We need a tracked bomb disposal robot with an arm and a raised camera, for police and army teams who now walk up to the device themselves. They'll drive it by radio from a van. We'd build about 100 a year. It has to do at least 4.5 km/h on tarmac, climb stairs of up to 35 degrees and stand on a 10 degree ramp with the arm drawn in. Ready to drive it must pass an 800 mm doorway. The crew must also be able to make it narrow enough for a 510 mm train aisle, by hand and without tools. Our van has 1.7 m of headroom, and its lift takes 250 kg.

The arm should lift 11 kg at full reach, at least 1.4 m from its shoulder, and 27 kg close in. It should grip things up to 250 mm across. The camera has to get up to 1.65 m to look into vehicles. The supply is 24 V, to suit the chargers in the vans, and a charge should last a 5 hour job, much of it spent standing and watching. Teams will fire up to four disruptors from the arm, and their leads end in 4 mm plugs 19 mm apart. The firing circuits must go safe when someone hits the stop button or the supply fails. Expect rain, mud and knocks.

We have the usual machine shop of a special-vehicle builder, with lathes, mills, sheet metal, welding, printing and assembly. Around us are suppliers for castings, forgings, extrusions, plastic and rubber moulding, gears, heat treatment, finishing and circuit boards.

# The design

## What tips it, and what it climbs

At a budget of 220 kg, a 35° stair pulls back with 220 × 9.81 × sin 35° = 1,240 N. Steps with a 180 mm rise have edges 180 / sin 35° = 314 mm apart, so the running gear must span several.

The other hard case is 11 kg held out ahead. I estimate the arm at 31 kg, centred 0.72 m from its shoulder. On a 352 mm wheelbase, arm and load turn the robot over its front axle with 11 × 1.71 + 31 × 0.87 = 46 kg·m. The other 189 kg, taken as centred, hold it with 189 × 0.176 = 33 kg·m. It needs feet further forward.

## Wheels for the road, tracks for the stairs

| Question | Chosen | Weighed | Why it loses |
|---|---|---|---|
| Road running | Four 330 mm tyres outside the tracks | Tracks alone | 88 rpm on a 109 mm radius gives 3.6 km/h; the tyres give 5.5 |
| Stairs and forward support | Main tracks with swinging tracked flippers at both ends | One rigid long track | Always 1,374 mm long; flippers raised 50° and 55° bring the running gear to about 1,070 |
| Flipper drive | One gearmotor a pair | One a flipper | Two more gearmotors, 8 kg |
| Arm joints | Strain wave sets | Worm wheels | At the torso wheel's tooth load of 3.5 kN, 500 N·m needs a wheel about 285 mm across; the shoulder drum is 139 |
| Camera height | Telescoping mast | Fixed pole | The lamp stands 92 mm above the lens, so a lens at 1.65 m puts it at 1.74 m, too tall for the van |

The flippers' tip axles stand 1,132 mm apart, so they span at least three stair edges. They also move the forward tipping line nearly 390 mm ahead of the axle.

## One motor a side, six tracks

Each rear axle has a 750 W gearmotor. The main track carries its drive to the front axle, and each flipper track carries it to a tip wheel. Seven pockets in each wheel take the tracks' lugs, so drive doesn't rely on friction.

Each road wheel plugs into its drive sprocket with two pins and is held by a toggle latch. Pulled off by hand, it leaves the robot 456 mm wide. With two wheels carrying everything, the axle sees 1,079 N × 155 mm = 167 N·m at the start of its hub keyway, about 134 MPa. It is case-hardened for its needle bearings.

The flippers swing about the axles on hollow sleeves. Their gearing gives 60 × 43/13 × 60/15 × 0.96 = 762 N·m. The 730 N·m load case puts 730 / 0.39 = 1,870 N, or 87% of the weight, on one pair's tips.

## Joint by joint

Unless a row says otherwise, the load is 11 kg with the wrist extended 150 mm. Link masses are estimates.

| Axis | Needs | Has |
|---|---|---|
| Traction, 35°, wheels off | 1,240 × 0.109 = 135 N·m for both sides | 140 rated; for short times 160 × 130 / 85 = 245, as the controller limits both motors to 130 A together |
| Torso, 10° ramp | (416 + 42 × 9.81 × 0.069) × sin 10° = 77 N·m | 150 |
| Shoulder | load 185 + arm 231 = 416 N·m | 500 |
| Elbow | 139 + 126 = 265 N·m | 281 |
| Wrist pitch | 101 + 69 = 170 N·m | 200 |
| Extension, upright, 27 kg | (27 + 8) × 9.81 = 343 N | 450 |
| Roll | 265 N held 90 mm off axis = 24 N·m | 25 |
| Mast stage | under 13 kg = 128 N | 450 |

Each pitch joint is a drum on two ball bearings between side plates. A worm gearmotor drives the strain wave set inside. The left plate takes the joint's torque through a twelve-tooth round spline: at the shoulder's peak, 580 N·m / 21.5 mm / 12 = 2.2 kN a tooth, about 35 MPa. At the shoulder two dowels 96 mm apart then carry 6.0 kN each, or 63 MPa on 8 × 12 mm. They load both ways, so they are tight in both pieces, and their holes are held to a position of 0.018 mm.

The arm tubes are 70 mm square with 4 mm walls. At the bolt holes 580 N·m gives about 35 MPa.

One worm closes both fingers, with 58 / (2 × 0.13) = 223 N each. They open to 296 mm and stay parallel on their links.

## Pieces for a hundred robots a year

Plates, bar and tube need no dies. Only tracks, pads and rims justify shaped tooling.

| Family | Material | Process | What it asks of the shape |
|---|---|---|---|
| Hull, flipper and side plates | 6061-T6 | Laser, mill, drilling jig | Flat pieces, bolted; bearing seats milled |
| Drums, fork blocks, housings | 6061-T6 | Milled from block | Internal corners with cutter radii |
| Arm and mast tubes | 6061-T6 | Sawn, drilled | Constant section |
| Track wheels, wheel hubs, rollers | 6061-T6 | Turned; wheels also milled | Round bodies, split where pockets need access |
| Driven axles, pinions, worms | 16MnCr5 | Turned, cut, case-hardened, ground | Ground journals |
| Joint hubs, trunnions, torso shaft | 42CrMo4 | Turned | Shoulders for bearings |
| Sleeves, posts, sprocket hubs | C45 | Turned | Zinc plated |
| Battery cover and radio box | 5052-H32 | Laser, folded | Corners filled with sealant |
| Rim halves | DC01 | Spun | One wall thickness, open dish |
| Tracks | Natural rubber on aramid | Press moulded | Drafted lugs and cleats |
| Mast and wrist guides | Acetal | Milled | Replaceable liners |
| Worm shroud | PA12 | Powder printed | Crossing cavities, no draft |

Motors, strain wave sets, bronze worm wheels, bearings, tyres, latches, cameras, actuators and the arming unit are bought.

## Power and firing kept apart

Two 12 V, 35 Ah lead-acid batteries sit in series under a latched cover. The stop button opens the contactor, so the drives lose power and the brakes close; cameras and radio stay on.

No motor driver connects to the firing posts. The arming unit has its own fuse, a key switch and a second stop contact. Its relays short all four circuits whenever its supply fails. Each of the four red posts has its own black one 19 mm away; if they shared two black posts, four leads would need stackable plugs. The firing box is 89 mm long to hold all eight, and ends 18 mm short of the forearm's fork block.

The arm's cables rise through the hollow torso shaft in a 14 mm trunk and loop outside the pitch joints. I estimate the shoulder loop's least bend radius at about 50 mm, still to be tested. A slip ring feeds the gripper motor, so the hand can roll without end.

## Building it and getting back in

1. Fit bushes, sleeves, axles and gears to the side plates, and the flipper drives to the end plates. Close them round the floor.
2. Screw down the traction gearboxes once the shafts have set their positions.
3. Add boards and deck, then flippers and tracks.
4. Add the torso, batteries, arm from the shoulder outward, mast, radio and wheels.

Removing an idler gives 76 mm of slack in a main track, enough to lift its lugs off. The battery shelf lifts out with the computer and bares the drivers.

## Against the brief

| Target | Verdict |
|---|---|
| 800 mm doorway | Met: about 716 mm over the tyre lugs |
| 510 mm aisle, no tools | Met: 456 mm, wheels off and arm stowed |
| 1.7 m headroom | Met: 1,505 mm; 1,387 with the aerial pole folded |
| 250 kg | 220 kg budgeted; to be weighed |
| 4.5 km/h | Met by gearing on the tyres: 5.5; only 3.6 with the wheels off for stairs |
| 35° stairs | To be tested: with the wheels off, rated torque barely covers the slope, and losses draw on peak. Those losses, the motors' heating and tipping over the stair edges must be worked out first |
| 10° ramp | To be tested; I estimate 12° with the arm in. On a 10° ramp, braking at 9.81 × (cos 10° × tan 12° − sin 10°) = 0.35 m/s² would then tip it, so the computer has a tilt sensor and keeps the flippers low there, and down before the arm reaches ahead |
| 11 kg at 1.4 m | Met on calculated torque at 1.57 m, where the elbow needs 123 + 114 = 237 of 281 N·m. Not shown at 1.72, extended: 265 of 281 rests on estimated masses. Flippers down when reaching ahead |
| 27 kg close in | Conditional: hung from a handle, wrist drawn in and 45° or more below level, needing 188 of 200 N·m by estimated masses, still to be weighed. The forearm must be steep: level, it would ask 240 + 97 = 337 N·m of the elbow's 281 |
| 250 mm grip | Met: 296 |
| Camera at 1.65 m | Met: 1.86 |
| 24 V, 5 hours | 24 V met; time to be tested: a nominal 840 Wh allows at most 168 W on average, less at this rate of discharge, and electronics and lamps can take 78; the drives' average over a job has to be worked out |
| Four firing circuits, safe on stop or supply loss | Met for four double plugs: four pairs of posts, 19 mm apart in each pair and 19 mm from pair to pair, so the plugs may be up to 19 mm thick. Fail-safe action to be tested. How the arm holds four disruptors and bears their recoil isn't shown: the teams must give us the disruptors' fixing sizes and recoil, then mounts must be drawn and the arm checked against them |
| Rain, mud, knocks | To be tested |

These weak spots stay open until they are mended or the teams have answered:

- With wheels on, stairs need 102 N·m a side against 70 rated, and tyres and tracks run at different surface speeds. Will the teams take the wheels off at the van for such jobs, and accept 3.6 km/h on the way? The main tracks then stand on their middle, 20 mm lower than under the axles, so the flippers must stay low to keep the robot from rocking.
- The flippers of a pair can't move separately. Their 730 N·m case exceeds the 700 rated and uses the 800 peak; how long the motor can bear that must be calculated from its heating.
- The front pair passes 50° only with the torso straight ahead, and software keeps arm and flippers apart. No stop in the model backs it up, so one must be added or the damage from a collision worked out.
- At a friction of 0.6 the fingers hold 0.6 × 2 × 223 = 268 N against 265, so 27 kg should hang from a handle. A device without one could fall, and that I don't accept: the handbook must forbid lifting one that may weigh over 11 kg. Wet, muddy pads must be shown to hold that much, which takes a friction of 11 × 9.81 / (2 × 223) = 0.24. To hold 27 kg without a handle, the pads or the grip drive must change.
- The elbow has only 6% in hand. If the weighed links use that up, they must be lightened or the elbow given a larger gear set.
- The tight dowel holes must be measured on every piece.

design.py (build123d, millimetres) builds the pieces and their assembly, and ends with product, the parts list, where each made piece names the folder of its shop programs. Its other words: bodies: what moves as one, the first standing still; joins: how the copies of a body hold; joints: a tree, each at 0 in the pose drawn; stops: copies that meet at the end of a range; loops: pins that close a linkage; couples: gears, screws, belts and cables; rolls: how it runs on the floor; cables: drawn only; order: each copy with the way it comes from, and how far; show: about six seconds of the product at work; along: threaded on before the wire is fixed; yearly: how many are made in a year; spec: the ratings, loads, sizes and flows of such a product; drives: what moves each axis; tools: tool points with their payload; tolerances: datums, sizes and fits that matter, by piece. Part 1 of 6:

FILE: design.py
"""Tracked bomb disposal robot: four wheels, six tracks, a seven-freedom arm and a telescoping camera mast.

It faces -x and its left side is -y. In the frames of the arm, X runs along a link, Y is its top and Z points right.
In the frames of the running gear, Z points outboard and is counted from the middle of the hull.
"""
import math
from collections import namedtuple
from contextlib import contextmanager

from build123d import *


FLIPPER_ANGLE = {-1: 4.5, 1: -6}  # front and rear pair, above level
TORSO_ANGLE, SHOULDER_ANGLE, ELBOW_ANGLE, WRIST_ANGLE = 5, 168, -104, -66.5
ROLL_ANGLE, GRIP_ANGLE, PAN_ANGLE, DOME_PAN, DOME_TILT = 15, 9, 38, 0, -5

# Hull
HULL_X, HULL_Y, WALL = 315, 112, 12  # half length, half width, plate
IN_X, IN_Y = HULL_X - WALL, HULL_Y - WALL
BELLY, FLOOR, HULL_TOP, DECK = 70, 80, 258, 278  # heights
NOSE_END = -164  # seam between nose plate and deck plate
SIDE_SCREWS, END_SCREWS, DECK_SCREWS, WELL_SCREWS = (-270, -90, 90, 270), (105, 170, 235), (170, 226, 278), (-60, 60)
NOSE_SCREWS = tuple(-x for x in DECK_SCREWS)
HULL_DOWELS, DOWEL_SLOT = (-180, 180), 8  # they set the sides on the floor: the front one in a hole, the rear one in a slot so long
SEAM_Y, SEAM_X = HULL_Y - WALL / 2, HULL_X - WALL / 2
SHELF_T, BATTERY_SHELF_T, BOARD_SHELF, BATTERY_SHELF = 8, 6, 166, 236  # thicknesses and undersides
BOARD_SHELF_SCREWS, LEDGE_X, LEDGE_Y, LEDGE_H, LEDGE_W = (-60, 60), 105, 90, 12, 16
WELL_X, WELL_Y, WELL_LEAD_IN = (-146, 122), IN_Y, 1  # 268 x 200, for two batteries of BCI group U1, 197 x 132
FRAME_X, FRAME_Y, FRAME_T, REBATE = (-162, 138), 110, 20, 6
COVER_TOP, COVER_T, LINER_T, LATCH_X = 414, 2, 1, -12
BATTERY = (132, 197, 155)  # group U1, the kind with sunk terminals: upright lugs would meet the cover
BATTERY_TOP, POST_Y, POST_SUNK, LEAD_Y = BATTERY_SHELF + BATTERY_SHELF_T + BATTERY[2], 76, 16, 18
HOLD_X, HOLD_W, HOLD_T, HOLD_SUNK, HOLD_PAD = (WELL_X[0] - 6.5, WELL_X[1] + 6.5), 30, 8, 4, (3, 2.5)  # the bar that holds the batteries down; its pad, free and squeezed
PEDESTAL_X, PEDESTAL_Y, PEDESTAL_TOP, PEDESTAL_WALL, LID_T = (150, 250), (-100, 60), 437, 5, 8

# Running gear
AXLE_X, AXLE_Z, AXLE_D, AXLE_END = 176, 165, 25, 228
TYRE_D, TYRE_W, TYRE_Y, KNOBS = 330, 127, 294, 22
RIM_T, RIM_PCD, RIM_SEAM_PCD, HUB_D, HUB_END = 2.5, 72, 112, 44, 302.5
VALVE_D = 11.5  # rim hole of a TR13 valve
DRIVE_PIN_R, LOCK_PIN, LOCK_SEAT, LOCK_GROOVE = 30, (15, 95), 20, (18.4, 208, 214)  # a wheel plugs on two pins; the segments of its latch lock in a groove in the axle
LOCK_BORE, HUB_SEAT = LOCK_PIN[0] + 0.2, 200  # the groove's outer flank is a 45 degree seat; from HUB_SEAT on, the axle belongs to the road wheel
LOCK_CONE = (LOCK_GROOVE[0] - LOCK_BORE) / 2
WHEEL_R, WHEEL_HALF, WHEEL_HUB, POCKETS = 106, 22, 18, 7  # track wheels
WHEEL_BORE, WHEEL_PCD = 42, 66  # where they sit on their steel hub
CORD_T, CORD_W = 1.5, 38  # tension band in the middle of a track
BELT_T, BELT_W, CLEAT_H, CLEAT_L, LUG_H, LUG_W = 6, 42, 9, 27, 12, 16
POCKET_HALF, LUG_PITCH = LUG_W / 2 + 1, 2 * math.pi * (WHEEL_R + BELT_T / 2) / POCKETS
FLIPPER_TRACK_Y, MAIN_TRACK_Y = 152, 200
FLIPPER_L, PLATE_Y, PLATE_T = 390, 116, 12
ROLLER_R, IDLER_R = 35, 38
FLIPPER_ROLLERS, FLIPPER_IDLER = ((145, -73), (262, -73)), (190, 42)  # along and above the flipper
HANGER_X, HANGER_Z = (-22, 22), (118, 148)  # screws of the roller hanger
FLIPPER_EDGE = 72  # top of the plate, over the idler
ROLLER_FOOT, IDLER_FOOT = 56, 64  # of the long posts
MAIN_ROLLERS, MAIN_IDLER = ((-37, 74), (37, 74)), (0, 222)  # x, z
SLEEVE_D, SLEEVE_FLATS, SLEEVE_FLANGE, SLEEVE_PCD, SLEEVE_END = 50, 42, 92, 74, 74
TIP_CAP_D, TIP_CAP_SUNK, HUB_CAP_SEAT = 45, 5, 44
MODULE, GEAR_TEETH, PINION_TEETH, GEAR_W, GEAR_Y = 2.5, 60, 15, 20, 78.9  # flipper gearing, from the cross shaft to the sleeves
LAY_MODULE, CROSS_TEETH, LAY_TEETH, CROSS_GEAR_Y, CROSS_FLATS = 2, 43, 13, 34, 45  # and from the gear motor's lay shaft to the cross shaft
SHIFT, BACKLASH = 0.4, 0.15  # profile shift, plus on a pinion and minus on its gear; each tooth is so much thinner
CROSS_RISE, LAY_DROP = 30, 82.5  # the cross shaft lies so many degrees above the axle, and the lay shaft so many below the cross shaft
CROSS_REACH, LAY_REACH = MODULE * (GEAR_TEETH + PINION_TEETH) / 2, LAY_MODULE * (CROSS_TEETH + LAY_TEETH) / 2
CROSS_X, CROSS_Z = AXLE_X + CROSS_REACH * math.cos(math.radians(CROSS_RISE)), AXLE_Z + CROSS_REACH * math.sin(math.radians(CROSS_RISE))
LAY_X, LAY_Z = CROSS_X + LAY_REACH * math.cos(math.radians(LAY_DROP)), CROSS_Z - LAY_REACH * math.sin(math.radians(LAY_DROP))
CROSS_D, LAY_D, CUP_DEPTH, CUP_PLAY = 30, 20, 9.3, 0.2  # journals; they run in closed needle cups, whose floors hold the cross shaft endwise
CUPS, CUP_FIT = {CROSS_D: 37, LAY_D: 26}, 0.045  # BK3012 and BK2012: outside; drawn cups want their bores so tight in light alloy
WORM_CASE = (-27, 29)  # faces of the flippers' gear motor, along the lay shaft
TRACTION_Y, TRACTION_W = 39, 58  # middle and width of a traction gearbox
KEYS = {"axle": (8, 7, 32), "lay": (6, 6, 45), "hub": (8, 7, 56), "torso": (12, 8, 28), "joint": (5, 5, 16)}  # DIN 6885
AXLE_KEYS = {"axle": 48, "hub": 167}

# Torso
TORSO_X, TORSO_D, TORSO_TOP, TORSO_PCD, TORSO_FACE = -252, 118, 336, 106, 53
TORSO_WORM = (2.5, 34, 25)  # module, teeth of the wheel, pitch diameter of the worm
TORSO_WHEEL_T, TORSO_MOTOR_SUNK, SHIM_T, TANG = 20, 15, 1, 4
WORM_X, WORM_Z = (TORSO_WORM[0] * TORSO_WORM[1] + TORSO_WORM[2]) / 2, 305
TORSO_PLATE_Z, TORSO_PLATE_T = 351.5, 15
SHOULDER_AHEAD, SHOULDER_Z = 69, 442

# Arm: elbow and wrist share their pieces, and the shoulder is one size up
UPPER_ARM, ELBOW_OFFSET, FOREARM = 420, 92, 350
DRUM_HALF, COVER_FACE, FORK_IN, FORK_OUT, HEAD_R = 30.85, 41, 56, 68, 48
GearSet = namedtuple("GearSet", "drum room spline spline_z pcd screw cup cup_z boss boss_t bore cup_pcd cup_screw")
SIZE_32 = GearSet(128, 86, 110, 14, 100, 5, 80, -14, 52, 3.2, 26, 40, 8)  # a drum and the strain wave set in it
SIZE_40 = GearSet(139, 106, 135, 11, 120, 6, 101, -23, 64, 4, 32, 50, 10)
GEAR_SETS = {SIZE_32: 32, SIZE_40: 40}
COVER_IN, GENERATOR_Z, SPLINE_SCREWS = 28, 14, 16
HUB_PCD, PILOT_D, CAP_PCD = 38, 24, 68
LOBES, LOBE_PCD, LOBE_TIGHT, HUB_WASHER_T = 12, 43, 0.01, 4  # the spline between a fixed hub and its left plate, so much tight on each flank: 560 N m press it with 34 MPa
CENTRED = 0.02  # play of the pilots that bring motor and drum onto one axis
DRUM_SEAT, DRUM_SPIGOT = 0.04, -0.06  # against the circular spline, whose screws are tightened while its wave generator turns and centres it
TUBE, TUBE_WALL, LUG, SPIGOT, CLAMP_T, CLAMP_BOLTS = 70, 4, 88, 40, 10, (-16, 16)
ELBOW_BLOCK, WRIST_BLOCK, BLOCK_L = UPPER_ARM - 75, FOREARM - 115, 40  # where the tubes end
ARM_BOX_X, ARM_BOX_Y, ARM_BOX_D = (168, 338), (-64, 48), 74
FIRING_BOX_X, FIRING_BOX_D = (128, 217), 26
BOX_H, BOX_END, SLIDE, SLIDE_X, EXTENSION = 90, 468, (75, 55), (165, 474), 150
TOOL_X, TOOL_H, TOOL_D = (95, 255), 60, 38
DOME_X, DOME_Z, DOME_D, DOME_Y = 426, 8, 116, 218
ROLL_MOUNT, ROLL_SEAT, PALM = 330, 488, 512  # along the wrist box
GRIP_WORM = (2, 22, 18)
GRIP_X, GRIP_Z = 562, (GRIP_WORM[0] * GRIP_WORM[1] + GRIP_WORM[2]) / 2  # inner pivots
LINK_L, LINK_BACK, LINK_OUT, GRIP_RANGE, FINGER_L, PALM_H = 130, 18, 24, (-8, 88), 140, 35
JAW = GRIP_Z + LINK_L * math.sin(math.radians(GRIP_RANGE[0])) - 0.1  # from a finger's pin to the face of its pad

# Mast
MAST_X, MAST_Y, MAST_STROKE, MAST_WALL = 205, -25, 305, 3
COLUMN, COLUMN_Z = 65, (270, 819)
MIDDLE, MIDDLE_Z = 50, (345, 853)
INNER, INNER_Z = 35, (383, 935)
COIL_D, CORD_D = 20, 5  # the coiled cord that runs up the mast
DRAIN_X, DRAIN_Z, DRAIN_D = -20, COLUMN_Z[0] + 3.5, 4.5  # rain that runs down the mast leaves through the deck's edge
FOOT_Z, COLLAR_Z, EYE_FACE, EYE_REACH, LIFT_LENGTH, UPPER_EYE_Z = PEDESTAL_TOP + LID_T, 823.5, 42, 14, 383, 880
SOCKET, SOCKET_Z, PAN_AHEAD, YOKE_Z, TILT_Z = 54, (951, 1055), 40, (1084, 1176), 1242
YOKE_W, YOKE_D, CHEEK_T, CAMERA_X, CAMERA_UP = 88, 50, 15, (-46, 54), 12

# Radio
RADIO_X, RADIO_Y, RADIO_Z, RADIO_T = (340, 438), (-89, 89), (415, 637), 2
POLE_X, POLE_Y, POLE_D, SHELF_Z, HINGE_X, HINGE_Z, AERIAL_Z = 376, -40, 27, 750, 412, 1167, (1388, 1505)
WHIPS = ((360, 36), (360, 74))
FOLD_STOP_R = 9  # a pin in a half-round groove stops the upper pole upright and folded

# Bridge board
BOARD, BOARD_T, BOARD_HOLES, BOARD_GAP, BOARD_WAY, JACK_H, PLUG_H = (150, 90), 1.6, (140, 80), 10, 22, 9, 18
BRIDGE_Y = -25.3  # the row of half bridges
JACKS = {"supply": (-66, -14), "bus": (-64, 18), "branch": (66, 0), 1: (-42, -37), 2: (-14, -37), 3: (14, -37), 4: (42, -37)}

# Screws and holes
PITCH = {3: 0.5, 4: 0.7, 5: 0.8, 6: 1, 8: 1.25, 10: 1.5, 12: 1.75, 16: 1.5}
CLEAR = {3: 3.4, 4: 4.5, 5: 5.5, 6: 6.6, 8: 9, 10: 11}
HEAD = {3: 5.5, 4: 7, 5: 8.5, 6: 10, 8: 13, 10: 16}
GRIP_FIT, SMALL_FIT, SLIP = 0.025, 0.02, 0.04  # a bored seat is so much under a bearing, or under a small one; a shaft is so much under what slips on it
PRESSED, SLIPPED = -0.03, 0.05  # reamed holes for dowels, against the dowel
DOWEL_POSITION = 0.018  # zone for the holes of two dowels that are tight in both pieces; each pair is reamed on the mill in one set-up, and measured from hole to hole
CIRCLIP = {20: (19, 1.2), 25: (23.9, 1.2), 45: (42.5, 1.75), 50: (47, 2)}  # DIN 471: groove, thickness

CUT = Mode.SUBTRACT
X, Y, Z = Vector(1, 0, 0), Vector(0, 1, 0), Vector(0, 0, 1)


# ---------------------------------------------------------------- patterns and features

def polar(r, angle, z=0):
    return (r * math.cos(math.radians(angle)), r * math.sin(math.radians(angle)), z)


def circle(pcd, count, z=0, start=0):
    return [polar(pcd / 2, start + 360 * k / count, z) for k in range(count)]


def both(size, about=0):
    return (about - size, about + size)


def grid(xs, ys, zs):
    xs, ys, zs = (v if isinstance(v, (tuple, list)) else (v,) for v in (xs, ys, zs))
    return [(x, y, z) for x in xs for y in ys for z in zs]


def level(spots, z):
    return [(p[0], p[1], z) for p in spots]


def rounded(*corners):
    """A face through corners (x, y) or (x, y, radius)."""
    ends = []
    for before, here, after in zip(corners[-1:] + corners[:-1], corners, corners[1:] + corners[:1]):
        p, r = Vector(*here[:2]), here[2] if len(here) > 2 else 0
        a, b = (Vector(*before[:2]) - p).normalized(), (Vector(*after[:2]) - p).normalized()
        half = math.radians(a.get_angle(b)) / 2
        ends.append((p + a * (r / math.tan(half)), p + (a + b).normalized() * (r / math.sin(half) - r), p + b * (r / math.tan(half))) if r else (p,))
    edges = []
    for here, after in zip(ends, ends[1:] + ends[:1]):
        if len(here) == 3:
            edges.append(Edge.make_three_point_arc(*here))
        if (after[0] - here[-1]).length > 1e-6:
            edges.append(Edge.make_line(here[-1], after[0]))
    return Face(Wire(edges))


def wraps(circles):
    """A taut line, anticlockwise round circles (x, y, r); it leaves those with r < 0 outside.
    For each circle: the heading on arrival, the angle turned on it, and the straight that follows."""
    straights = []
    for (x0, y0, r0), (x1, y1, r1) in zip(circles, circles[1:] + circles[:1]):
        apart = math.hypot(x1 - x0, y1 - y0)
        straights.append((math.degrees(math.atan2(y1 - y0, x1 - x0) - math.asin((r1 - r0) / apart)), math.sqrt(apart ** 2 - (r1 - r0) ** 2)))
    return [(a, (b - a) % 360 if c[2] > 0 else -((a - b) % 360), run) for c, (a, _), (b, run) in zip(circles, straights[-1:] + straights[:-1], straights)]


def wrapped(*circles):
    """The face inside that line."""
    arcs = [[Vector(x, y) + Vector(polar(r, heading + k * turn / 2 - 90)) for k in range(3)] for (x, y, r), (heading, turn, _) in zip(circles, wraps(circles))]
    return Face(Wire([e for arc, after in zip(arcs, arcs[1:] + arcs[:1]) for e in (Edge.make_three_point_arc(*arc), Edge.make_line(arc[2], after[0]))]))


def blended(face, d, r):
    """A face joined to a disc about the origin, with fillets in the corners between them."""
    whole = (Face(Wire.make_circle(d / 2)) + face).face()
    return whole.fillet_2d(r, [v for v in whole.vertices() if abs(Vector(v).length - d / 2) < 1e-4 and face.distance_to(v) < 1e-4])


def prism(face, span, plane=Plane.XY, mode=Mode.ADD):
    """Extrudes a face between two heights above a plane."""
    extrude(plane.offset(span[0]) * face, span[1] - span[0], dir=plane.z_dir, mode=mode)


def block(xs, ys, zs, r=0, plane=Plane.XY, mode=Mode.ADD):
    """A box between limits, its upright edges rounded."""
    prism(rounded((xs[0], ys[0], r), (xs[1], ys[0], r), (xs[1], ys[1], r), (xs[0], ys[1], r)), zs, plane, mode)


def rod(d, spots, way, length, mode=Mode.ADD):
    """Cylinders that stand on spots."""
    add([Solid.make_cylinder(d / 2, length, Plane(p, z_dir=way)) for p in spots], mode=mode)


def spun(outline, edge=0.5):
    """A solid of revolution about Z, from an anticlockwise outline (diameter, z[, chamfer]); square outer corners get a chamfer."""
    points = []
    for before, here, after in zip(outline[-1:] + outline[:-1], outline, outline[1:] + outline[:1]):
        p, size = Vector(here[0] / 2, here[1]), here[2] if len(here) > 2 else edge
        a, b = Vector(before[0] / 2, before[1]) - p, Vector(after[0] / 2, after[1]) - p
        size = min(size, 0.4 * a.length, 0.4 * b.length) if here[0] and abs(a.dot(b)) < 1e-6 and b.cross(a).Z > 0 else 0
        points += [p + a.normalized() * size, p + b.normalized() * size] if size else [p]
    return Solid.revolve(Face(Wire.make_polygon([(p.X, 0, p.Y) for p in points])), 360, Axis.Z)


def turned(*outline, edge=0.5, plane=Plane.XY, mode=Mode.ADD):
    add(plane * spun(outline, edge), mode=mode)


def ring(bore, d, span, edge=0.5, plane=Plane.XY):
    turned((bore, span[0]), (d, span[0]), (d, span[1]), (bore, span[1]), edge=edge, plane=plane)


def groove(d, z, way=1, play=SLIP):
    """Outline points of the groove for a circlip whose loaded face lies at z."""
    bottom, t = CIRCLIP[d]
    z0, z1 = sorted((z - 0.03 * way, z + (t + 0.1) * way))
    return (d - play, z0, 0), (bottom, z0), (bottom, z1), (d - play, z1, 0)


def holes(d, spots, way, depth, mouth=0):
    """Holes into the face that looks along way; mouth is the diameter of a 90 degree countersink or lead-in."""
    top = ((d, (d - mouth) / 2), (mouth, 0)) if mouth else ((d, 0),)
    tool = spun(((0, -depth), (d, -depth), *top, (0, 0)), 0)
    add([Plane(p, z_dir=way) * tool for p in spots], mode=CUT)


def tapped(m, spots, way, depth):
    holes(m, spots, way, depth)


def cleared(m, spots, way, depth):
    holes(CLEAR[m], spots, way, depth)


def countersunk(m, spots, way, depth):
    holes(CLEAR[m], spots, way, depth, 2.24 * m + 0.06)


def counterbored(m, spots, way, depth, sunk):
    cleared(m, spots, way, depth)
    holes(HEAD[m] + 1, spots, way, sunk)


def seat(d, spots, way, depth):
    holes(d, spots, way, depth, d + 1)


def keyseat(kind, d, z):
    """A shaft's keyway on its +X side; it grips its key (P9)."""
    w, _, length = KEYS[kind]
    half = (w + PRESSED) / 2
    block(both(half), both(length / 2 + 0.1, z), (d / 2 - key_depth(kind), d), half, Plane.YZ, CUT)


def key_depth(kind):
    return {5: 3, 6: 3.5, 7: 4, 8: 5}[KEYS[kind][1]]


def key_top(kind, d):
    return d / 2 - key_depth(kind) + KEYS[kind][1] + 0.3


def keyway(kind, d, span):
    """A hub's keyway on its +X side."""
    block((0, key_top(kind, d)), both(KEYS[kind][0] / 2), span, mode=CUT)


def tube(xs, ys, span, wall, plane=Plane.XY):
    """Rectangular tube."""
    block(xs, ys, span, wall, plane)
    block((xs[0] + wall, xs[1] - wall), (ys[0] + wall, ys[1] - wall), span, 0, plane, CUT)


def folded(line, t, r, span, plane):
    """Sheet of thickness t on the left of a line with square corners, bent at inner radius r."""
    points = [Vector(*p) for p in line]
    ways = [(b - a).normalized() for a, b in zip(points, points[1:])]
    lefts = [Z.cross(w) * t for w in ways]
    turns = [0, *(a.cross(b).Z for a, b in zip(ways, ways[1:])), 0]
    shifts = [lefts[0], *(a + b for a, b in zip(lefts, lefts[1:])), lefts[-1]]
    right = [(p.X, p.Y, turn and r + t * (turn > 0)) for p, turn in zip(points, turns)]
    left = [((p + s).X, (p + s).Y, turn and r + t * (turn < 0)) for p, s, turn in zip(points, shifts, turns)]
    prism(rounded(*right, *left[::-1]), span, plane)


def pan(xs, ys, depth, t):
    """An open box folded from one sheet: its floor lies on z = 0 to t."""
    # Its corners aren't welded: they are folded shut and filled with sealant
    for (a, b), (c, d), plane in ((xs, (-ys[1], -ys[0]), Plane.XZ), (ys, xs, Plane.YZ)):
        folded([(a, depth), (a, 0), (b, 0), (b, depth)], t, t, (c + 2 * t, d - 2 * t), plane)
        for wall in ((a, a + t), (b - t, b)):
            block(wall, (3 * t, depth), (c + t + 0.2, d - t - 0.2), 0, plane)


def teeth(module, count, backlash, start=0, addendum=1, shift=0):
    """The face of an involute gear, with a tooth on the angle start."""
    pitch, pressure = module * count / 2, math.radians(20)
    base, tip, root = pitch * math.cos(pressure), pitch + (addendum + shift) * module, pitch - (1.25 - shift) * module
    low = max(base, root)

    def half(r):
        angle = math.acos(min(base / r, 1))
        return math.degrees((module * (math.pi / 2 + 2 * shift * math.tan(pressure)) - backlash) / (2 * pitch) + math.tan(pressure) - pressure - math.tan(angle) + angle)

    edges, step = [], 360 / count
    for mid in (start + k * step for k in range(count)):
        for side in (-1, 1):
            edges.append(Edge.make_three_point_arc(*(polar(r, mid + side * half(r)) for r in (low, (low + tip) / 2, tip))))
            if root < low:
                edges.append(Edge.make_line(polar(root, mid + side * half(low)), polar(low, mid + side * half(low))))
        edges.append(Edge.make_three_point_arc(*(polar(tip, mid + side * half(tip)) for side in (-1, 0, 1))))
        edges.append(Edge.make_three_point_arc(polar(root, mid + half(low)), polar(root, mid + step / 2), polar(root, mid + step - half(low))))
    return Face(Wire(edges))


def worm_teeth(worm, width, start=0):
    """The teeth of a throated worm wheel, about z = 0."""
    # Their flanks wrap round the worm and are drawn as plain helices
    module, count, d = worm
    twist = math.degrees(width * module / d / (module * count / 2))
    add(Solid.extrude_linear_with_rotation(Pos(0, 0, -width / 2) * teeth(module, count, 0.08 * module, start - twist / 2, 1.3), (0, 0, 0), (0, 0, width), twist))
    add(Solid.make_torus((module * count + d) / 2, d / 2 - module), mode=CUT)


def worm_groove(worm, length):
    """Cuts a right-hand single-start worm; its groove crosses +X at z = 0."""
    module, _, d = worm
    lead, root, out = math.pi * module, d / 2 - 1.2 * module, d / 2 + module + 0.5
    section = [(r, 0, side * (lead / 4 + (r - d / 2) * math.tan(math.radians(20)))) for r, side in ((root, -1), (out, -1), (out, 1), (root, 1))]
    turn = Solid.sweep(Face(Wire.make_polygon(section)), Wire([Edge.make_helix(lead, lead, d / 2)]), is_frenet=True)
    turns = math.ceil(length / 2 / lead + 0.5)
    for k in range(-turns, turns):
        add(Pos(0, 0, k * lead) * turn, mode=CUT)


# ---------------------------------------------------------------- track geometry

def flipper_circles(idler_up):
    return ((FLIPPER_L, 0, WHEEL_R), (FLIPPER_IDLER[0], idler_up, -IDLER_R - CLEAT_H - BELT_T), (0, 0, WHEEL_R), *((x, y, ROLLER_R) for x, y in FLIPPER_ROLLERS))


def main_circles(idler_up):
    return ((AXLE_X, AXLE_Z, WHEEL_R), (MAIN_IDLER[0], idler_up, -IDLER_R - CLEAT_H - BELT_T), (-AXLE_X, AXLE_Z, WHEEL_R), *((x, z, ROLLER_R) for x, z in MAIN_ROLLERS))


def grown(circles, by):
    return tuple((x, y, r + by) for x, y, r in circles)


def legs(circles):
    """The cord line of a track: its length, and for each wheel the distance at which the track reaches it."""
    cords, run, starts = grown(circles, BELT_T / 2), 0, []
    for (x, y, r), (heading, turn, straight) in zip(cords, wraps(cords)):
        starts.append((run, x, y, r, heading, turn))
        run += r * math.radians(turn) + straight
    return run, starts


def tensioned(circles_for, height):
    """The idler's height in its slot at which a whole number of lugs goes round."""
    length = round(legs(circles_for(height))[0] / LUG_PITCH) * LUG_PITCH
    for _ in range(30):
        height += (legs(circles_for(height))[0] - length) / 2
    return height


def on_track(circles, distance):
    """The place on the cord line at a distance: X along the track, Y toward its inside."""
    length, starts = legs(circles)
    start, x, y, r, heading, turn = [leg for leg in starts if leg[0] <= distance % length][-1]
    arc = min(distance % length - start, r * math.radians(turn))
    heading += math.degrees(arc / r)
    return Pos(x, y) * Rot(0, 0, heading) * Pos(distance % length - start - arc, -r)


def pocket_angle(circles, wheel, first_lug=0):
    """Where a pocket of that wheel stands to take its lug."""
    start, _, _, r, heading, _ = legs(circles)[1][wheel]
    return heading - 90 + math.degrees((first_lug - start) / r)


FLIPPER_IDLER_UP, MAIN_IDLER_UP = tensioned(flipper_circles, FLIPPER_IDLER[1]), tensioned(main_circles, MAIN_IDLER[1])
FLIPPER_PATH, MAIN_PATH = flipper_circles(FLIPPER_IDLER_UP), main_circles(MAIN_IDLER_UP)
PIVOT_POCKET = (180 - sum(FLIPPER_ANGLE.values()) + pocket_angle(MAIN_PATH, 0) - pocket_angle(MAIN_PATH, 2)) / 2
FLIPPER_LUG = math.radians(PIVOT_POCKET - pocket_angle(FLIPPER_PATH, 2)) * (WHEEL_R + BELT_T / 2)
MAIN_LUG = math.radians(PIVOT_POCKET + FLIPPER_ANGLE[1] - pocket_angle(MAIN_PATH, 0)) * (WHEEL_R + BELT_T / 2)

# ---------------------------------------------------------------- hull: bolted plates, with sealant in the seams

TRACTION_FEET = grid((AXLE_X - 42, AXLE_X + 30), [y + side * TRACTION_Y for side in (-1, 1) for y in both(19)], BELLY)
BLOCK_FEET = grid(both(22, -AXLE_X), both(10), BELLY)
FLOOR_SEAM = grid(SIDE_SCREWS, both(SEAM_Y), BELLY) + grid(both(SEAM_X), both(60), BELLY)
FLOOR_UNITS = {"Contactor": (-116, -52, 24), "Negative bar": (-116, -8, 24), "Converter": (-116, 44, 24)}  # x, y, half pitch of the screws
FLOOR_UNIT_SCREWS = [(x + dx, y, FLOOR) for x, y, half in FLOOR_UNITS.values() for dx in both(half)]
FLIPPER_MOTOR_FEET = grid(both(18, -sum(WORM_CASE) / 2), (96, 166), WALL)  # on an end plate
NOSE_LAMP_Z = 214
NOSE_LAMP_SCREWS = grid(both(34), both(28, NOSE_LAMP_Z), WALL)
TORSO_SCREWS, TORSO_DOWELS = circle(TORSO_PCD, 6, 0, 30)[1:5] + grid(WORM_X + 17, both(25), 0), [polar(TORSO_PCD / 2, a) for a in both(120)]
TORSO_SCREWS_SUNK = 6.5  # their heads clear the cross gear
CAMERA_AT, MIC_AT = (-296, 76), (-282, -84)
CAMERA_FEET, MIC_FEET = grid(CAMERA_AT[0], both(21, CAMERA_AT[1]), DECK), grid(MIC_AT[0] + 18, both(9, MIC_AT[1]), DECK)
FRAME_SCREWS = grid((FRAME_X[0] + 9, FRAME_X[1] - 9), both(70), DECK)
PEDESTAL_TIES = grid((PEDESTAL_X[0] + 11, PEDESTAL_X[1] - 11), (PEDESTAL_Y[0] + 11, PEDESTAL_Y[1] - 11), DECK)
FUSE_AT, FUSE_EARS = (283, 54, DECK), grid(0, both(44), 0)  # on the open deck, where a hand reaches it
DECK_WAYS = ((200, 32, 44), (212, -76, 25), (*FUSE_AT[:2], 32))  # cable holes under pedestal and fuse block: x, y, diameter
BOARD_AT, CONTROLLER_AT = (0, 50), (0, -52)  # on the board shelf
BOARD_POSTS, UNIT_SCREWS = grid(both(BOARD_HOLES[0] / 2), both(BOARD_HOLES[1] / 2), 0), grid(both(66), both(34), 0)
NOSE_WAYS = {(-250, 84, DECK): 4, (-238, 68, DECK): 5, (-235, -86, DECK): 5, (-249, -86, DECK): 3, (-235, -72, DECK): 3}  # hole: its cable
CUP_SCREWS = grid(both(CROSS_X + CUPS[CROSS_D] / 2 + 4), CROSS_Z, WALL) + [(LAY_X + CUPS[LAY_D] / 2 + 4, LAY_Z, WALL)]  # their wide heads lap 2 over the needle cups
SHELF_WALL_SCREWS = grid(BOARD_SHELF_SCREWS, BOARD_SHELF + SHELF_T / 2, WALL)
LEDGE_PITCH, LEDGE_SCREWS = 22, grid(both(LEDGE_X), both(LEDGE_Y), BATTERY_SHELF_T)
LEDGE_WALL_SCREWS = grid([x for at in both(LEDGE_X) for x in both(LEDGE_PITCH / 2, at)], BATTERY_SHELF - LEDGE_H / 2, WALL)
NUT_T, NUT_HALF, JACK_DEPTH = 8, 11, 5  # of a tension nut; its jack screw lies so far in from the plate's back
LATCH_SCREWS, KEEPER_SCREWS = (340, 360), both(7, LATCH_X)
KEEPER_Z = DECK + FRAME_T / 2


def shifted(spots, x=0, y=0, z=0):
    return [(p[0] + x, p[1] + y, p[2] + z) for p in spots]


def idler_slot(x, y, back, depth, edge):
    """The tensioning slot, the recess in the back of the plate that keeps its nut from turning, and the jack screw's hole from the edge."""
    block(both(4.5, x), both(10, y), (back, back + depth), 4.5, mode=CUT)
    block(both(8.2, x), both(18, y), (back, back + NUT_T), 4.2, mode=CUT)
    tapped(5, [(x, edge, back + JACK_DEPTH)], Y * math.copysign(1, edge - y), abs(edge - y) - 17)


def make_floor():
    (front, rear), fit = HULL_DOWELS, 6 + SLIPPED
    with BuildPart() as floor:
        block(both(HULL_X), both(HULL_Y), (BELLY, FLOOR), 2)
        cleared(6, FLOOR_SEAM, -Z, FLOOR - BELLY)
        holes(fit, grid(front, both(SEAM_Y), BELLY), -Z, FLOOR - BELLY)
        for y in both(SEAM_Y):
            block(both(DOWEL_SLOT / 2, rear), both(fit / 2, y), (BELLY, FLOOR), fit / 2, mode=CUT)
        cleared(8, TRACTION_FEET + BLOCK_FEET, -Z, FLOOR - BELLY)
        tapped(4, FLOOR_UNIT_SCREWS, Z, FLOOR - BELLY)
    return floor.part


def make_side_plate():
    """X along the hull, Y up, Z outboard from the inner face. Its edges are milled with its seats: they set the height of the axles over the floor, and the ends against the cross shafts."""
    with BuildPart() as side:
        block(both(IN_X), (FLOOR, HULL_TOP), (0, WALL))
        seat(SLEEVE_D + 6, grid(both(AXLE_X), AXLE_Z, WALL), Z, WALL)
        seat(CUPS[CROSS_D] - CUP_FIT, grid(both(CROSS_X), CROSS_Z, WALL), Z, WALL)  # the needle cups go in from outside and close their bores
        seat(CUPS[LAY_D] - CUP_FIT, [(LAY_X, LAY_Z, WALL)], Z, WALL)
        tapped(4, CUP_SCREWS, Z, 10)
        idler_slot(MAIN_IDLER[0], MAIN_IDLER_UP, 0, WALL, HULL_TOP)
        countersunk(4, SHELF_WALL_SCREWS + LEDGE_WALL_SCREWS, Z, WALL)
        tapped(6, grid(HANGER_X, HANGER_Z, WALL), Z, WALL)
        tapped(6, grid(SIDE_SCREWS, FLOOR, WALL / 2), -Y, 14)
        holes(6 + PRESSED, grid(HULL_DOWELS, FLOOR, WALL / 2), -Y, 12)
        tapped(6, grid(NOSE_SCREWS + DECK_SCREWS, HULL_TOP, WALL / 2), Y, 16)
        tapped(5, grid(WELL_SCREWS, HULL_TOP, WALL / 2), Y, 16)
        for end in (-1, 1):
            tapped(6, grid(end * IN_X, END_SCREWS, WALL / 2), X * end, 17)
    return side.part


def make_roller_hanger():
    """Carries the two rollers of a main track below the hull's side. Frame as the side plate, Z from its outer face"""
    with BuildPart() as hanger:
        prism(wrapped(*((x, z, ROLLER_FOOT / 2) for x, z in MAIN_ROLLERS), *((x, HANGER_Z[1], 12) for x in HANGER_X[::-1])), (0, PLATE_T))
        tapped(8, [(x, z, PLATE_T) for x, z in MAIN_ROLLERS], Z, PLATE_T)
        cleared(6, grid(HANGER_X, HANGER_Z, PLATE_T), Z, PLATE_T)
    return hanger.part


def end_plate(lamp):
    """X across the hull, Y up, Z outward from the inner face."""
    with BuildPart() as end:
        block(both(HULL_Y), (FLOOR, HULL_TOP), (0, WALL))
        cleared(6, grid(both(SEAM_Y), END_SCREWS, WALL), Z, WALL)
        cleared(8, FLIPPER_MOTOR_FEET, Z, WALL)
        tapped(6, grid(both(60), FLOOR, WALL / 2), -Y, 14)
        if lamp:
            tapped(5, NOSE_LAMP_SCREWS, Z, WALL)
            holes(9, [(20, NOSE_LAMP_Z + 18, WALL)], Z, WALL)
    return end.part


def make_front_plate():
    return end_plate(True)


def make_rear_plate():
    return end_plate(False)


def make_nose_plate():
    t = DECK - HULL_TOP
    with BuildPart() as nose:
        block((-HULL_X, NOSE_END), both(HULL_Y), (HULL_TOP, DECK), 2)
        seat(68 - GRIP_FIT, [(TORSO_X, 0, HULL_TOP)], -Z, 14.5)  # cup of bearing 32008
        holes(61, [(TORSO_X, 0, DECK)], Z, t)
        counterbored(6, shifted(TORSO_SCREWS, TORSO_X, 0, HULL_TOP), -Z, t, TORSO_SCREWS_SUNK)
        holes(5 + SLIPPED, shifted(TORSO_DOWELS, TORSO_X, 0, DECK), Z, 9)
        cleared(6, grid(NOSE_SCREWS, both(SEAM_Y), DECK), Z, t)
        tapped(4, CAMERA_FEET + MIC_FEET, Z, 12)
        holes(9, NOSE_WAYS, Z, t)
    return nose.part


def make_deck_plate():
    t = DECK - HULL_TOP
    with BuildPart() as deck:
        block((NOSE_END, HULL_X), both(HULL_Y), (HULL_TOP, DECK), 2)
        battery_well((HULL_TOP, DECK))
        block(both(COLUMN / 2 + 0.2, MAST_X), both(COLUMN / 2 + 0.2, MAST_Y), (COLUMN_Z[0], DECK), 3.2, mode=CUT)  # the column stands here
        for x, y, d in ((MAST_X, MAST_Y, 9), *DECK_WAYS):
            holes(d, [(x, y, DECK)], Z, t)
        holes(DRAIN_D + 1, [(MAST_X + DRAIN_X, -HULL_Y, DRAIN_Z)], -Y, HULL_Y + MAST_Y - COLUMN / 2)
        counterbored(6, grid(DECK_SCREWS, both(SEAM_Y), DECK), Z, t, 7)
        counterbored(5, grid(WELL_SCREWS, both(SEAM_Y), DECK), Z, t, 6)
        cleared(5, grid(MAIN_IDLER[0], both(IN_Y + JACK_DEPTH), DECK), Z, t)  # to the jack screws of the main tracks; the battery frame covers them
        tapped(4, shifted(FUSE_EARS, *FUSE_AT), Z, 12)
        tapped(5, FRAME_SCREWS, Z, t)
        tapped(8, PEDESTAL_TIES, Z, t)
    return deck.part


def battery_well(span):
    block(WELL_X, both(WELL_Y), span, 2, mode=CUT)
    for x in WELL_X:  # ways for the leads: the negative goes down in front, the positive behind
        block(both(11, x), both(8, LEAD_Y), span, 4, mode=CUT)


def make_battery_frame():
    with BuildPart() as frame:
        block(FRAME_X, both(FRAME_Y), (DECK, DECK + FRAME_T), 4)
        battery_well((DECK, DECK + FRAME_T))
        cleared(5, FRAME_SCREWS, -Z, FRAME_T)
        for side in (-1, 1):
            tapped(4, grid(KEEPER_SCREWS, side * FRAME_Y, KEEPER_Z), Y * side, FRAME_Y - WELL_Y)
    return frame.part


COVER_Z = DECK + 2 * FRAME_T - REBATE
BUMPER_AT, BUMPER_SCREWS, CLIP_AT, CLIP_SCREWS = (-88, 364), grid(0, both(34), 0), (104, 393), grid(both(9), 0, 0)


def make_battery_rim():
    low, top, gap = DECK + FRAME_T, DECK + 2 * FRAME_T, COVER_T + 2.4
    with BuildPart() as rim:
        block(FRAME_X, both(FRAME_Y - 2), (low, COVER_Z), 2)
        block((FRAME_X[0] + gap - 2, FRAME_X[1] - gap + 2), both(FRAME_Y - gap), (COVER_Z, top), 4)  # the cover slips over this; its skirt sheds rain and lets the batteries breathe
        battery_well((low, top))
        chamfer(min(rim.faces().sort_by(Axis.Z)[-1].wires(), key=lambda w: w.bounding_box().size.X).edges(), WELL_LEAD_IN)
        countersunk(5, level(FRAME_SCREWS, top), Z, FRAME_T)
        tapped(6, grid(HOLD_X, 0, top), Z, FRAME_T)
    return rim.part


def make_battery_cover():
    """Drawn on its back: z = 0 is its top."""
    with BuildPart() as cover:
        pan(FRAME_X, both(FRAME_Y - 2), COVER_TOP - COVER_Z, COVER_T)
        for side in (-1, 1):
            holes(4.2, grid(LATCH_X, side * (FRAME_Y - 2), [COVER_TOP - z for z in LATCH_SCREWS]), Y * side, COVER_T)  # for clinch nuts
        holes(4.2, [(x + CLIP_AT[0], FRAME_Y - 2, COVER_TOP - CLIP_AT[1]) for x, _, _ in CLIP_SCREWS], Y, COVER_T)
        holes(4.2, [(FRAME_X[0], -BUMPER_AT[0], COVER_TOP - BUMPER_AT[1] - z) for _, z, _ in BUMPER_SCREWS], -X, COVER_T)
    return cover.part


def make_cover_bumper():
    with BuildPart() as bumper:
        block(both(15), both(46), (0, 8), 3)
        countersunk(3, level(BUMPER_SCREWS, 8), Z, 8)
    return bumper.part


def make_cover_band():
    with BuildPart() as band:
        block(both(17), (-72, 16), (0, 1), 1)
        cleared(3, level(CLIP_SCREWS, 1), Z, 1)
    return band.part


def make_cover_clip():
    with BuildPart() as clip:
        block(both(16), both(6), (1, 3), 1)
        cleared(3, level(CLIP_SCREWS, 3), Z, 2)
    return clip.part


def make_hold_down_bar():  # two long screws draw it down on both batteries
    with BuildPart() as bar:
        block((HOLD_X[0] - 6.5, HOLD_X[1] + 6.5), both(HOLD_W / 2), (0, HOLD_T), 3)
        counterbored(6, grid(HOLD_X, 0, HOLD_T), Z, HOLD_T, HOLD_SUNK)
    return bar.part


def make_battery_pad():  # under the bar, which squeezes it by a sixth
    with BuildPart() as pad:
        block((WELL_X[0] + 4, WELL_X[1] - 4), both(HOLD_W / 2), (0, HOLD_PAD[0]), 3)
    return pad.part


def make_cover_liner():  # insulates the cover over the posts and leads, which stay 4 under it
    with BuildPart() as liner:
        block((FRAME_X[0] + 5, FRAME_X[1] - 5), both(FRAME_Y - 7), (0, LINER_T), 5)
    return liner.part


def make_board_shelf():  # leads the traction controller's heat into the hull, through paste at its edges
    with BuildPart() as plate:
        block(both(85), both(IN_Y - 0.15), (0, SHELF_T), 2)
        for side in (-1, 1):
            tapped(4, grid(BOARD_SHELF_SCREWS, side * (IN_Y - 0.15), SHELF_T / 2), Y * side, 12)
        tapped(3, shifted(BOARD_POSTS, *BOARD_AT, SHELF_T), Z, SHELF_T)
        tapped(4, shifted(UNIT_SCREWS, *CONTROLLER_AT, SHELF_T), Z, SHELF_T)
    return plate.part


def make_ledge():
    """Carries a corner of the battery shelf. Frame as the side plate, Y from the shelf's underside"""
    with BuildPart() as ledge:
        block(both(17), (-LEDGE_H, 0), (-LEDGE_W, 0))
        tapped(4, grid(both(LEDGE_PITCH / 2), -LEDGE_H / 2, 0), Z, 12)
        tapped(5, [(0, 0, LEDGE_Y - IN_Y)], Y, LEDGE_H)
    return ledge.part


def make_battery_shelf():  # lifts out through the well with the computer, and bares the drivers
    with BuildPart() as plate:
        block((WELL_X[0] + 2, WELL_X[1] - 1), both(WELL_Y - 0.8), (0, BATTERY_SHELF_T), 2)
        countersunk(5, LEDGE_SCREWS, Z, BATTERY_SHELF_T)
        tapped(4, shifted(UNIT_SCREWS, *CONTROLLER_AT, BATTERY_SHELF_T), Z, BATTERY_SHELF_T)
    return plate.part


def make_axle_block():
    """Holds the inner ends of the front axles. Y up from the axle, Z along it"""
    foot = FLOOR - AXLE_Z
    with BuildPart() as pillow:
        prism(rounded((-31, foot), (31, foot), (31, 31, 31), (-31, 31, 31)), both(30))
        holes(40, [(0, 0, 30)], Z, 60)
        for side in (-1, 1):
            seat(47 - GRIP_FIT, [(0, 0, side * 30)], Z * side, 12)  # bearings 6005
        tapped(8, [(x + AXLE_X, foot, y) for x, y, _ in BLOCK_FEET], -Y, 20)
    return pillow.part

SWITCHES, ISOLATOR_AT, STUD_PITCH = {"Stop button": (200, 400), "Arming key": (178, 365)}, (200, 330), 22  # on the right wall
CHARGE_AT, RADIO_PLUG_AT = (-72, 385), (30, 385)  # on the rear wall
HORN_Z = 381
HORN_WAY = (179, PEDESTAL_Y[0], 325)
HORN_FEET = grid(228, PEDESTAL_Y[0], both(18, HORN_Z))


def make_pedestal():
    with BuildPart() as box:
        tube(PEDESTAL_X, PEDESTAL_Y, (DECK, PEDESTAL_TOP), PEDESTAL_WALL)
        holes(22.5, [(x, PEDESTAL_Y[1], z) for x, z in (*SWITCHES.values(), ISOLATOR_AT)], Y, PEDESTAL_WALL)
        tapped(16, [(PEDESTAL_X[1], y, z) for y, z in (CHARGE_AT, RADIO_PLUG_AT)], X, PEDESTAL_WALL)
        tapped(5, HORN_FEET, -Y, PEDESTAL_WALL)
        holes(9, [HORN_WAY], -Y, PEDESTAL_WALL)
    return box.part


FOOT_SCREWS = grid(both(40, MAST_X), both(26, MAST_Y), FOOT_Z)
RADIO_ANGLE_SCREWS = grid(302, both(24, -2), FOOT_Z)


def make_pedestal_lid():
    (x0, x1), (y0, y1), tongue = PEDESTAL_X, PEDESTAL_Y, RADIO_X[0] - 2
    with BuildPart() as lid:
        prism(rounded((x0, y0, 5), (x1 + 4, y0, 5), (x1 + 4, -42, 8), (tongue, -42, 3), (tongue, 38, 3), (x1 + 4, 38, 8), (x1 + 4, y1, 5), (x0, y1, 5)), (PEDESTAL_TOP, FOOT_Z))
        block(both(COLUMN / 2 + 0.4, MAST_X), both(COLUMN / 2 + 0.4, MAST_Y), (PEDESTAL_TOP, FOOT_Z), 3, mode=CUT)
        cleared(8, level(PEDESTAL_TIES, FOOT_Z), Z, LID_T)
        tapped(6, FOOT_SCREWS, Z, LID_T)
        tapped(8, RADIO_ANGLE_SCREWS, Z, LID_T)
        holes(9, [LID_WAY], Z, LID_T)
    return lid.part


LID_WAY = (222, -80, FOOT_Z)
HORN_BACK, HORN_Y, HORN_SCREWS = 188, -160, circle(35, 4, 82)


def make_horn_bracket():
    with BuildPart() as bracket:
        folded([(240, PEDESTAL_Y[0]), (HORN_BACK, PEDESTAL_Y[0]), (HORN_BACK, HORN_Y - 30)], 4, 4, both(28, HORN_Z), Plane.XY)
        cleared(5, HORN_FEET, Y, 4)
        cleared(5, grid(HORN_BACK, both(18, HORN_Y), HORN_Z), -X, 4)
    return bracket.part


MIC_Z = 308


def make_microphone_bracket():
    x, y = MIC_AT
    with BuildPart() as bracket:
        folded([(x, MIC_Z + 18), (x, DECK), (x + 26, DECK)], 3, 3, both(16, -y), Plane.XZ)
        cleared(4, MIC_FEET, -Z, 3)
        holes(12.5, [(x, y, MIC_Z)], -X, 3)
    return bracket.part


# ---------------------------------------------------------------- flipper drive and running gear

NEEDLE_SEAT = 31.98  # N6, for HK2516; a thrust washer shuts each bearing in
WHEEL_SCREWS = circle(WHEEL_PCD, 4, 0, 45)


def make_pivot_sleeve():  # two flats take the torque of the gear, and six dowels pass it to the plate
    d, bore, flange = SLEEVE_D - SLIP, NEEDLE_SEAT, (PLATE_Y - 0.9, PLATE_Y + 6)
    with BuildPart() as sleeve:
        turned((bore, SLEEVE_END), (d, SLEEVE_END), *groove(SLEEVE_D, GEAR_Y, -1), (d, flange[0]), (SLEEVE_FLANGE - 0.1, flange[0]), (SLEEVE_FLANGE - 0.1, flange[1]),
               (bore, flange[1]), (bore, flange[1] - 16), (29, flange[1] - 16), (29, SLEEVE_END + 16), (bore, SLEEVE_END + 16))
        tapped(6, circle(SLEEVE_PCD, 6, flange[1], 30), Z, flange[1] - flange[0])
        holes(8 + PRESSED, circle(SLEEVE_PCD, 6, flange[1]), Z, flange[1] - flange[0])
        for side in (-1, 1):
            block(sorted((side * SLEEVE_FLATS / 2, side * SLEEVE_D)), both(SLEEVE_D), (SLEEVE_END, GEAR_Y + GEAR_W), mode=CUT)
    return sleeve.part


def gear_bore(flats):
    return (Face(Wire.make_circle(SLEEVE_D / 2 + 0.06)) & Face.make_rect(flats + 0.15, 2 * SLEEVE_D)).face()


def make_flipper_gear():  # case-hardened and greased, like all this gearing
    with BuildPart() as gear:
        prism(teeth(MODULE, GEAR_TEETH, BACKLASH, shift=-SHIFT), (0, GEAR_W))
        prism(gear_bore(SLEEVE_FLATS), (0, GEAR_W), mode=CUT)
        holes(25, circle(100, 9, GEAR_W, 20), Z, GEAR_W)
    return gear.part


def make_cross_gear():  # its bore passes over a pinion of the cross shaft; 186 N m put 4.3 kN on its teeth, 460 MPa at their roots
    with BuildPart() as gear:
        prism(teeth(LAY_MODULE, CROSS_TEETH, BACKLASH, shift=-SHIFT), (0, GEAR_W))
        prism(gear_bore(CROSS_FLATS), (0, GEAR_W), mode=CUT)
    return gear.part


SHAFT_END, GROUND = IN_Y + CUP_DEPTH - CUP_PLAY, 0.01  # of cross and lay shaft; a journal is ground so much under its size
CROSS_PINIONS, LAY_PINION = ((-GEAR_Y - GEAR_W, -GEAR_Y), (GEAR_Y, GEAR_Y + GEAR_W)), (CROSS_GEAR_Y - 1, CROSS_GEAR_Y + GEAR_W + 1)
CROSS_SEAT, LAY_START, LAY_GROOVE = (CROSS_GEAR_Y, CROSS_GEAR_Y + GEAR_W + 5), WORM_CASE[0] - 4.5, groove(LAY_D, WORM_CASE[0], -1)


def make_cross_shaft():
    """Both pinions are cut on it, so the flippers of a pair stand alike; two flats take the torque of the cross gear"""
    journal, body, seat_d, (start, end) = CROSS_D - GROUND, 26, SLEEVE_D - SLIP, CROSS_SEAT
    with BuildPart() as shaft:
        turned((0, -SHAFT_END), (journal, -SHAFT_END), (journal, -GEAR_Y - 1), (body, -GEAR_Y - 1), (body, start - 4), (56, start - 4), (56, start), (seat_d, start), *groove(SLEEVE_D, start + GEAR_W),
               (seat_d, end), (journal, end), (journal, SHAFT_END), (0, SHAFT_END))
        for side in (-1, 1):
            block(sorted((side * CROSS_FLATS / 2, side * SLEEVE_D)), both(SLEEVE_D), CROSS_SEAT, mode=CUT)
        for span in CROSS_PINIONS:
            prism(teeth(MODULE, PINION_TEETH, BACKLASH, shift=SHIFT), span)
    return shaft.part


def make_lay_shaft():
    """Is keyed in the gear motor's hollow shaft; a needle cup in the hull's side carries the end beyond its pinion"""
    d, journal = LAY_D - SLIP, LAY_D - GROUND
    with BuildPart() as shaft:
        turned((0, LAY_START), (d, LAY_START), *LAY_GROOVE, (d, WORM_CASE[1]), (22, WORM_CASE[1], 0), (22, LAY_PINION[0] + 1), (journal, LAY_PINION[0] + 1), (journal, SHAFT_END), (0, SHAFT_END))
        prism(teeth(LAY_MODULE, LAY_TEETH, BACKLASH, shift=SHIFT), LAY_PINION)
        keyseat("lay", LAY_D, sum(WORM_CASE) / 2)
    return shaft.part


AXLE_JOURNAL, AXLE_GROOVE, HUB_GROOVE = (14, PLATE_Y + 7.6), groove(AXLE_D, SLEEVE_END - 1.6, -1, 0.02), groove(AXLE_D, HUB_SEAT)


def make_axle():
    """Ends just outside the main track, so that the robot is narrow with its wheels off."""
    ground, d, collar = AXLE_D - 0.02, AXLE_D - SLIP, (AXLE_JOURNAL[1], FLIPPER_TRACK_Y - WHEEL_HUB)
    groove_d, low, high = LOCK_GROOVE
    with BuildPart() as axle:
        turned((0, AXLE_JOURNAL[0]), (ground, AXLE_JOURNAL[0], 1), *AXLE_GROOVE, (ground, collar[0]), (36, collar[0]), (36, collar[1]), (d, collar[1]),
               *HUB_GROOVE, (d, AXLE_END, 1), (0, AXLE_END))
        seat(LOCK_BORE, [(0, 0, AXLE_END)], Z, LOCK_PIN[1] + AXLE_END - HUB_END + 2.5)
        turned((0, low), (groove_d, low), (groove_d, high), (LOCK_BORE, high + LOCK_CONE), (0, high + LOCK_CONE), edge=0, mode=CUT)
        for kind, z in AXLE_KEYS.items():
            keyseat(kind, AXLE_D, z)
    return axle.part


def wheel_hollow():
    """The hidden pocket between two lug pockets"""
    side = ((45, 2.5, 5.2), (63, 2.5, 5.2), (63, 21, 3), (97, 21, 5.2))
    other = [(*Vector(x, -y).rotate(Axis.Z, 360 / POCKETS), r) for x, y, r in side[::-1]]
    return rounded(*side, *((x, y, r) for x, y, _, r in other))


def wheel_disc(start, bore=WHEEL_BORE):
    """One side of a sprocket or a tip wheel; z = 0 is the middle of the track, whose lugs sit in the pockets."""
    turned((bore, start), (2 * WHEEL_R, start), (2 * WHEEL_R, WHEEL_HALF, 1), (192, WHEEL_HALF), (186, WHEEL_HUB), (bore, WHEEL_HUB))
    for k in range(POCKETS):
        at = Plane.XY.rotated((0, 0, 360 * k / POCKETS))
        block((68, WHEEL_R + 10), both(16), both(POCKET_HALF), 5.2, at, CUT)
        block((68, 89), both(16), (0, WHEEL_HALF), 5.2, at, CUT)
        if start < 0:
            prism(wheel_hollow(), (start, WHEEL_HUB - 4.5), at, CUT)


def make_track_wheel():  # four screws draw it, two cheeks and the drive sprocket onto the flange of their hub
    with BuildPart() as wheel:
        wheel_disc(-POCKET_HALF)
        counterbored(8, level(WHEEL_SCREWS, WHEEL_HUB), Z, WHEEL_HUB + POCKET_HALF, 8.5)
    return wheel.part


def make_drive_sprocket():  # has the holes for the pins of a road wheel
    with BuildPart() as wheel:
        wheel_disc(-POCKET_HALF)
        tapped(8, level(WHEEL_SCREWS, WHEEL_HUB), Z, WHEEL_HUB + POCKET_HALF)
        holes(10.2, grid(0, both(DRIVE_PIN_R), WHEEL_HUB), Z, 14)
    return wheel.part


def make_tip_wheel():
    with BuildPart() as wheel:
        wheel_disc(-POCKET_HALF, HUB_CAP_SEAT)
        seat(52 - GRIP_FIT, [(0, 0, -POCKET_HALF)], -Z, TIP_BEARING[1] - TIP_BEARING[0])  # bearing 3205, shut in by the cheek
        tapped(8, level(WHEEL_SCREWS, -POCKET_HALF), -Z, 20)
    return wheel.part


def make_track_wheel_cheek():
    with BuildPart() as cheek:
        wheel_disc(POCKET_HALF)
        countersunk(8, level(WHEEL_SCREWS, WHEEL_HUB), Z, WHEEL_HUB - POCKET_HALF)
    return cheek.part


HUB_FLANGE = (FLIPPER_TRACK_Y + WHEEL_HUB, MAIN_TRACK_Y - WHEEL_HUB)


def make_sprocket_hub():  # steel, keyed to the axle under both sprockets
    start, end, pilot, (near, far) = FLIPPER_TRACK_Y - WHEEL_HUB, HUB_SEAT, WHEEL_BORE - 2 * SLIP, HUB_FLANGE
    with BuildPart() as hub:
        turned((AXLE_D, start), (38, start), (38, near - 16), (pilot, near - 16), (pilot, near), (82, near), (82, far), (pilot, far), (pilot, end), (AXLE_D, end))
        cleared(8, level(WHEEL_SCREWS, far), Z, far - near)
        keyway("hub", AXLE_D, (start, end))
    return hub.part


def make_wheel_hub():
    """Its foot bears on the drive sprocket, and its nose slides 25 onto the axle, which carries the wheel even with the latch slack. The latch is pressed into it, and comes off with the wheel."""
    start, nose, flange = MAIN_TRACK_Y + WHEEL_HUB, HUB_SEAT + 3, (TYRE_Y - RIM_T - 16, TYRE_Y - RIM_T)
    with BuildPart() as hub:
        turned((AXLE_D, nose, 1), (WHEEL_BORE - 0.5, nose, 1), (WHEEL_BORE - 0.5, start), (78, start), (78, flange[0]), (92, flange[0]), (92, flange[1]), (HUB_D, flange[1]), (HUB_D, HUB_END),
               (LOCK_SEAT, HUB_END, 0), (LOCK_SEAT, AXLE_END + 1, 0), (AXLE_D, AXLE_END + 1))
        tapped(8, circle(RIM_PCD, 4, flange[1], 45), Z, 15)
        holes(10 + PRESSED, grid(0, both(DRIVE_PIN_R), start), -Z, 20)
    return hub.part


RIM_LINE = ((0, RIM_T), (73.7, RIM_T, 8), (73.7, 52, 7.5), (88, 56))  # the dish's inside: r, z, radius
VALVE_Z, RIM_BOLTS, RIM_SEAM_BOLTS = 26, circle(RIM_PCD, 4, 0, 45), circle(RIM_SEAM_PCD, 6, 0, 30)
